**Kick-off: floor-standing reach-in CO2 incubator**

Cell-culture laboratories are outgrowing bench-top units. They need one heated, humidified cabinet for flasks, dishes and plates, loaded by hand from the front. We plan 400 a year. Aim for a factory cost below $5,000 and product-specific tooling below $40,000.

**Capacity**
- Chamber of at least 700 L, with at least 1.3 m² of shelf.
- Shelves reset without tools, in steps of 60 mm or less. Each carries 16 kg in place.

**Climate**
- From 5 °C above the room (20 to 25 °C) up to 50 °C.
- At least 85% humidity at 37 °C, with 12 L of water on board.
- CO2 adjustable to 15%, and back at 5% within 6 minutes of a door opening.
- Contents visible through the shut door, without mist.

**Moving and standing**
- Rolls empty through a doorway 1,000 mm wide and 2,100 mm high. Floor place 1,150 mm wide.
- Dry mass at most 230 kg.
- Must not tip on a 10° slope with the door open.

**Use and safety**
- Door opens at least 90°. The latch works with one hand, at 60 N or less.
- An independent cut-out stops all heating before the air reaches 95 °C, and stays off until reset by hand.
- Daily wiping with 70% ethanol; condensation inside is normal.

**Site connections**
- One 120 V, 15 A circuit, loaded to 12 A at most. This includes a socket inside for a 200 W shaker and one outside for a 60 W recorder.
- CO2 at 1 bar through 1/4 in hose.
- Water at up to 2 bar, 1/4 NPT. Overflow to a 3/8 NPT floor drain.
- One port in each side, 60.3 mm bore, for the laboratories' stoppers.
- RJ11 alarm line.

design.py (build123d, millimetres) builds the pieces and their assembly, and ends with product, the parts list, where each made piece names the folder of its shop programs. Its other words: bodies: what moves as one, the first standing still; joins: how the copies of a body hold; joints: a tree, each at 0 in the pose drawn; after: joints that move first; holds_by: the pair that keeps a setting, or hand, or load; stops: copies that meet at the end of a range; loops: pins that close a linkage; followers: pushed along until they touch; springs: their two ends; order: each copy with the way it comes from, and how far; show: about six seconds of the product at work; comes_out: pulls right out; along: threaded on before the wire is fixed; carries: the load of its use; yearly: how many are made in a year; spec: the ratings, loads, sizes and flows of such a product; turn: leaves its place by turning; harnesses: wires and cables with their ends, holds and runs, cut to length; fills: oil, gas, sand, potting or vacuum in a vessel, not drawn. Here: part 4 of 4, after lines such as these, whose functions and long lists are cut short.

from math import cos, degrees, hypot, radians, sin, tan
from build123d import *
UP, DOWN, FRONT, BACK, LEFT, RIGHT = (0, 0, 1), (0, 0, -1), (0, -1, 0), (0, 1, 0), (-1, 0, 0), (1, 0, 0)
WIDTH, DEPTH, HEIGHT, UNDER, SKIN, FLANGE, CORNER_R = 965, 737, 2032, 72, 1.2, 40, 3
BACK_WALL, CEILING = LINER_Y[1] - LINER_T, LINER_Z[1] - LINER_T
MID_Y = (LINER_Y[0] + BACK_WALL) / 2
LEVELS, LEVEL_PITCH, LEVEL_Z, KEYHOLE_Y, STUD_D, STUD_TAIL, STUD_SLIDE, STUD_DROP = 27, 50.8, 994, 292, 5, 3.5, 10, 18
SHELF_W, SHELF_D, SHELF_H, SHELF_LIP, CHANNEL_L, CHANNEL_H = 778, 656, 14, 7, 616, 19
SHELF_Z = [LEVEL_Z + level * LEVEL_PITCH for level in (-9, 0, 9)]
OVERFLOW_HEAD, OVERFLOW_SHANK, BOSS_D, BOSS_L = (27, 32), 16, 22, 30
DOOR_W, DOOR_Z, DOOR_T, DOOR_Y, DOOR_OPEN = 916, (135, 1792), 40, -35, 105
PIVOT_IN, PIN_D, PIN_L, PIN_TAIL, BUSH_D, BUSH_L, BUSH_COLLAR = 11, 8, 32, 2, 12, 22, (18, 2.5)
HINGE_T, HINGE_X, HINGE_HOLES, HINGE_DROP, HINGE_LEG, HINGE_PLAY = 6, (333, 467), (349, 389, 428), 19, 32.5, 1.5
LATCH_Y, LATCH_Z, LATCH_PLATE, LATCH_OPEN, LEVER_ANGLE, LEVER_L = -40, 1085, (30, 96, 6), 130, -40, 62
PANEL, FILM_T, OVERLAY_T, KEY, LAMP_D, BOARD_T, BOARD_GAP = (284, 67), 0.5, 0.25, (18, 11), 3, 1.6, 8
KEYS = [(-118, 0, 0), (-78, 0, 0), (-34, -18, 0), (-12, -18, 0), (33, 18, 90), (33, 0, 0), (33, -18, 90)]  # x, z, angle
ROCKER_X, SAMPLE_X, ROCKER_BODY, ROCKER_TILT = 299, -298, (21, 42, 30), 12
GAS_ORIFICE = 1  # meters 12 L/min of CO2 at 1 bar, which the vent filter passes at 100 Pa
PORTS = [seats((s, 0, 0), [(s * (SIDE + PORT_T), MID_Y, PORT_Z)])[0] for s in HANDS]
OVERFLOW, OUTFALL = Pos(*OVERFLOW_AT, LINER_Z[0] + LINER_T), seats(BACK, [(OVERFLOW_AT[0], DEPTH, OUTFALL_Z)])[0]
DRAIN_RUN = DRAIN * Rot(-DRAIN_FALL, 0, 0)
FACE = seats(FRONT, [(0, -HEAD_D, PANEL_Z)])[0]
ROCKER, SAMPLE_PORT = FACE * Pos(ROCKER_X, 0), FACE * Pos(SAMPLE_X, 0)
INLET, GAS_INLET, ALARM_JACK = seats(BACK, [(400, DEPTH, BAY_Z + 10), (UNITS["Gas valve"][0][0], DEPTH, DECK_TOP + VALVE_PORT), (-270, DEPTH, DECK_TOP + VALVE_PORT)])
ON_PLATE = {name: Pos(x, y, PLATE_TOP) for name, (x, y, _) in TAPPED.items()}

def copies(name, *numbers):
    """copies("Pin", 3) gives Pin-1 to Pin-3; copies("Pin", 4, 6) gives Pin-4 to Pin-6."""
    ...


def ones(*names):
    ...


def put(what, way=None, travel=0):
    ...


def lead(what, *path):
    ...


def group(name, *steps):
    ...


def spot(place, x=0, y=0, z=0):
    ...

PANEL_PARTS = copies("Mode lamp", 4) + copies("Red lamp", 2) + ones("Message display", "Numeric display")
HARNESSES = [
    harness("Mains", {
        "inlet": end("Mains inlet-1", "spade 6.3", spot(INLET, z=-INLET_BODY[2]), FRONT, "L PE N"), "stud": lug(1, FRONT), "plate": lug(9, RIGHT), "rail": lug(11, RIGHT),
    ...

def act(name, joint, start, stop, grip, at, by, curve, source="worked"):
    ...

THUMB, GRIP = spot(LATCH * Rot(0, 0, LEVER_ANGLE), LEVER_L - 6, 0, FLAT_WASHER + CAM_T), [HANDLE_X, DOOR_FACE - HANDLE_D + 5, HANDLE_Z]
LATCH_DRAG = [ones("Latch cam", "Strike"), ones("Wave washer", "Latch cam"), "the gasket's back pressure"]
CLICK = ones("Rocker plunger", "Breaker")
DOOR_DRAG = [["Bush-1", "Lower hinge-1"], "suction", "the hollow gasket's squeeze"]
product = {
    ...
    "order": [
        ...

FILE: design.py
        *[lead(f"@channel {k + 1}", [0, STUD_SLIDE, 0], [60 if k < 3 else -60, 0, 0], [0, -720, 0])
          | {"turn": {"at": [0, MID_Y + KEYHOLE_Y, z], "axis": LEFT, "angle": round(degrees(STUD_DROP / KEYHOLE_Y / 2), 1)}} for k, z in enumerate(2 * SHELF_Z)],
        group("funnel", put("Funnel back-1"), put("Funnel front-1", RIGHT, 70), put("Spout-1", DOWN, 20), put(copies("Funnel stud", 2), LEFT, 20)),
        lead("@funnel", [0, 0, STUD_DROP], [60, 0, 0], [0, -200, 0]), lead(copies("Shelf", 3), [0, 0, 2.2], [0, -720, 0]),  # lifted over the catches
        group("lower hinge", put("Lower hinge-1"), put("Hinge pin-1", UP, 20), put("Stay-1", DOWN, 20), put("Anchor screw-1", DOWN, 20)),
        lead("@lower hinge", [0, -3, 0], [0, 0, 12], [0, -100, 0]), put(copies("Hinge bolt", 3), FRONT, 90),
        lead("@door", [0, 0, PIN_L - HINGE_T], [0, -100, 0]), put("Stay clip-1", FRONT, 60),
        group("upper hinge", put("Upper hinge-1"), put("Hinge pin-2", DOWN, 20)), lead("@upper hinge", [0, 0, PIN_L], [0, -100, 0]),
        put(copies("Hinge bolt", 4, 6) + copies("Header angle", 2), FRONT, 30), put(copies("Angle screw", 4), FRONT, 30),
        put("Strike-1", LEFT, 30), lead(copies("Strike screw", 2), [0, -10, 0], [-40, 0, 0]),  # driven with the door open
        group("header", put("Header-1"), put(copies("Panel standoff", 8), FRONT, 20), put("Panel film-1", FRONT, 20), put("Panel overlay-1", FRONT, 20),
              put(ones("Breaker", "Rocker", "Rocker spring", "Rocker plunger"), FRONT, 40), put("Bulkhead barb-2", FRONT, 40), put("Barb nut-2", BACK, 80), put("Accessory outlet-1", UP, 30),
              put("Earth stud-3", DOWN, 20), lead("Earth nut-3", [0, 0, 15], [0, 70, 0]),
              put(ones("Door socket", "Cord clip"), RIGHT, 30), put(ones("Door switch", "Switch lever"), DOWN, 30),
              group("panel", put("Panel board-1"), *[put([f"Key switch-{k}", f"Key-{k}"], FRONT, 20) for k in range(1, 8)], put(PANEL_PARTS, FRONT, 20)),
              put("@panel", BACK, 90), put(copies("Panel screw", 8), BACK, 80)),
        lead("@header", [0, 0, 12], [0, -100, 0]), put(copies("Header screw", 2), LEFT, 20), put(copies("Header screw", 3, 4) + ["Door plug-1"], RIGHT, 20),
        put("Sample cap-1", FRONT, 20), group("cover", put("Top cover-1"), put("Earth stud-8", UP, 20), put("Earth nut-8", DOWN, 20)), put("@cover", UP, 20), put(copies("Cover screw", 8), UP, 20),
    ],
    "harnesses": HARNESSES,
    "show": [{"light": True, "seconds": 0.5}, {"move": {"latch": LATCH_OPEN}, "seconds": 0.8}, {"move": {"door": DOOR_OPEN}, "seconds": 1.4},
             {"move": {"shelf 2": 330}, "seconds": 0.8}, {"move": {"shelf 2": 0}, "seconds": 0.7}, {"move": {"door": 0}, "seconds": 1.2},
             {"move": {"latch": 0}, "seconds": 0.6}, {"move": {"blower": 1440}, "seconds": 0.8, "steady": True}],
    "spec": {
        "grams": 227000,
        "size": [None, None, HEIGHT], "volts": 120, "watts": 1280, "rpm": 1100, "hot": {"Air heater-1": 200, "Reservoir heater-1": 70, "Heated pane-1": 45, "Pane-1": 40},
        "mates": [["Outfall fitting-1", "NPT 3/8"]],
        "wetted": ones("Liner wrap", "Liner side", "Liner front", "Left duct", "Right duct", "Floor plate", "Top duct", "Shelf", "Channel", "Funnel back", "Stopper",
                       "Port sleeve", "Long breaker", "Long gasket", "Pane", "Blower wheel", "Overflow", "Trap"), "meets": ["water", "ethanol"], "range_c": [20, 60],
        "loads": [{"on": "Handle-1", "newtons": 200, "way": FRONT}, {"joint": "door", "newtons": 100}, {"joint": "latch", "newtons": 80},
                  {"in": "Gas valve-1", "bar": 1}, {"in": "Float valve-1", "bar": 2}, {"in": "Blower plate-1", "bar": 0.002}],  # the chamber breathes through the vent filter; the trap holds 0.006
        "flows": [{"of": "CO2", "bar": 1, "in": spot(GAS_INLET, z=18), "out": spot(ON_PLATE["Gas barb"], z=-6), "bore": GAS_ORIFICE},
                  {"of": "water", "bar": 0.006, "in": spot(OVERFLOW, z=OVERFLOW_HEAD[1]), "out": spot(OUTFALL, z=36), "bore": 8},
                  {"of": "water", "bar": 0.002, "in": spot(DRAIN_RUN, z=2), "out": spot(DRAIN_RUN, z=DEPTH + 14), "bore": 6}],
        "acts": [
            act("switch on", "rocker", 2 * ROCKER_TILT, 0, "Rocker-1", spot(ROCKER, 0, 14, 2.8), ["Rocker spring-1", CLICK, ones("Rocker", "Breaker")],
                [(24, 0), (23.5, 6), (14.5, 4.7), (12, 1.4), (9.5, -1.5), (0.5, -2.5), (0, 2)]),
            act("key press", "key 1", 0, 0.3, "Key-1", spot(FACE, *KEYS[0][:2], FILM_T), ["the switch's snap dome", "the overlay's flexing"], [(0, 0), (0.15, 3), (0.25, 2.3), (0.3, 4.5)], "usual for such a switch"),
            act("lid latch", "latch", 0, LATCH_OPEN, "Latch cam-1", THUMB, LATCH_DRAG, [(0, 0), (3, 18), (40, 10), (70, 4), (90, 3), (LATCH_OPEN, 3)]),
            act("door", "door", 0, DOOR_OPEN, "Handle-1", GRIP, DOOR_DRAG, [(0, 0), (0.3, 15), (2, 3), (DOOR_OPEN, 2)], "usual for such a door"),
            act("drawer", "shelf 2", 0, 330, "Shelf-2", [0, BACK_WALL - SHELF_D + SKIN, SHELF_Z[1] - CHANNEL_H / 2 + SKIN + SHELF_H / 2], [["Shelf-2", "Channel-2"], ["Shelf-2", "Channel-5"]], [(0, 0), (2, 20), (10, 17), (330, 17)]),
            act("shut the door", "door", DOOR_OPEN, 0.2, "Handle-1", GRIP, DOOR_DRAG, [(DOOR_OPEN, 2), (2, 3), (0.2, 10)], "usual for such a door"),  # the cam draws it in from here
            act("shut the latch", "latch", LATCH_OPEN, 0, "Latch cam-1", THUMB, LATCH_DRAG, [(LATCH_OPEN, 3), (90, 3), (70, 11), (40, 20), (0, 12)]),
            act("pull a port's stopper", "stopper 1", 0, 25, "Stopper-1", spot(PORTS[0], z=10), [["Stopper-1", "Port sleeve-1"]], [(0, 0), (1, 23), (8, 5), (16, 0), (25, 0)]),
        ],
    },
    "carries": [{"on": [shelf], "newtons": 160} for shelf in copies("Shelf", 3)],
    "fills": [{"in": "Liner wrap-1", "of": "water", "litres": 15}],
}
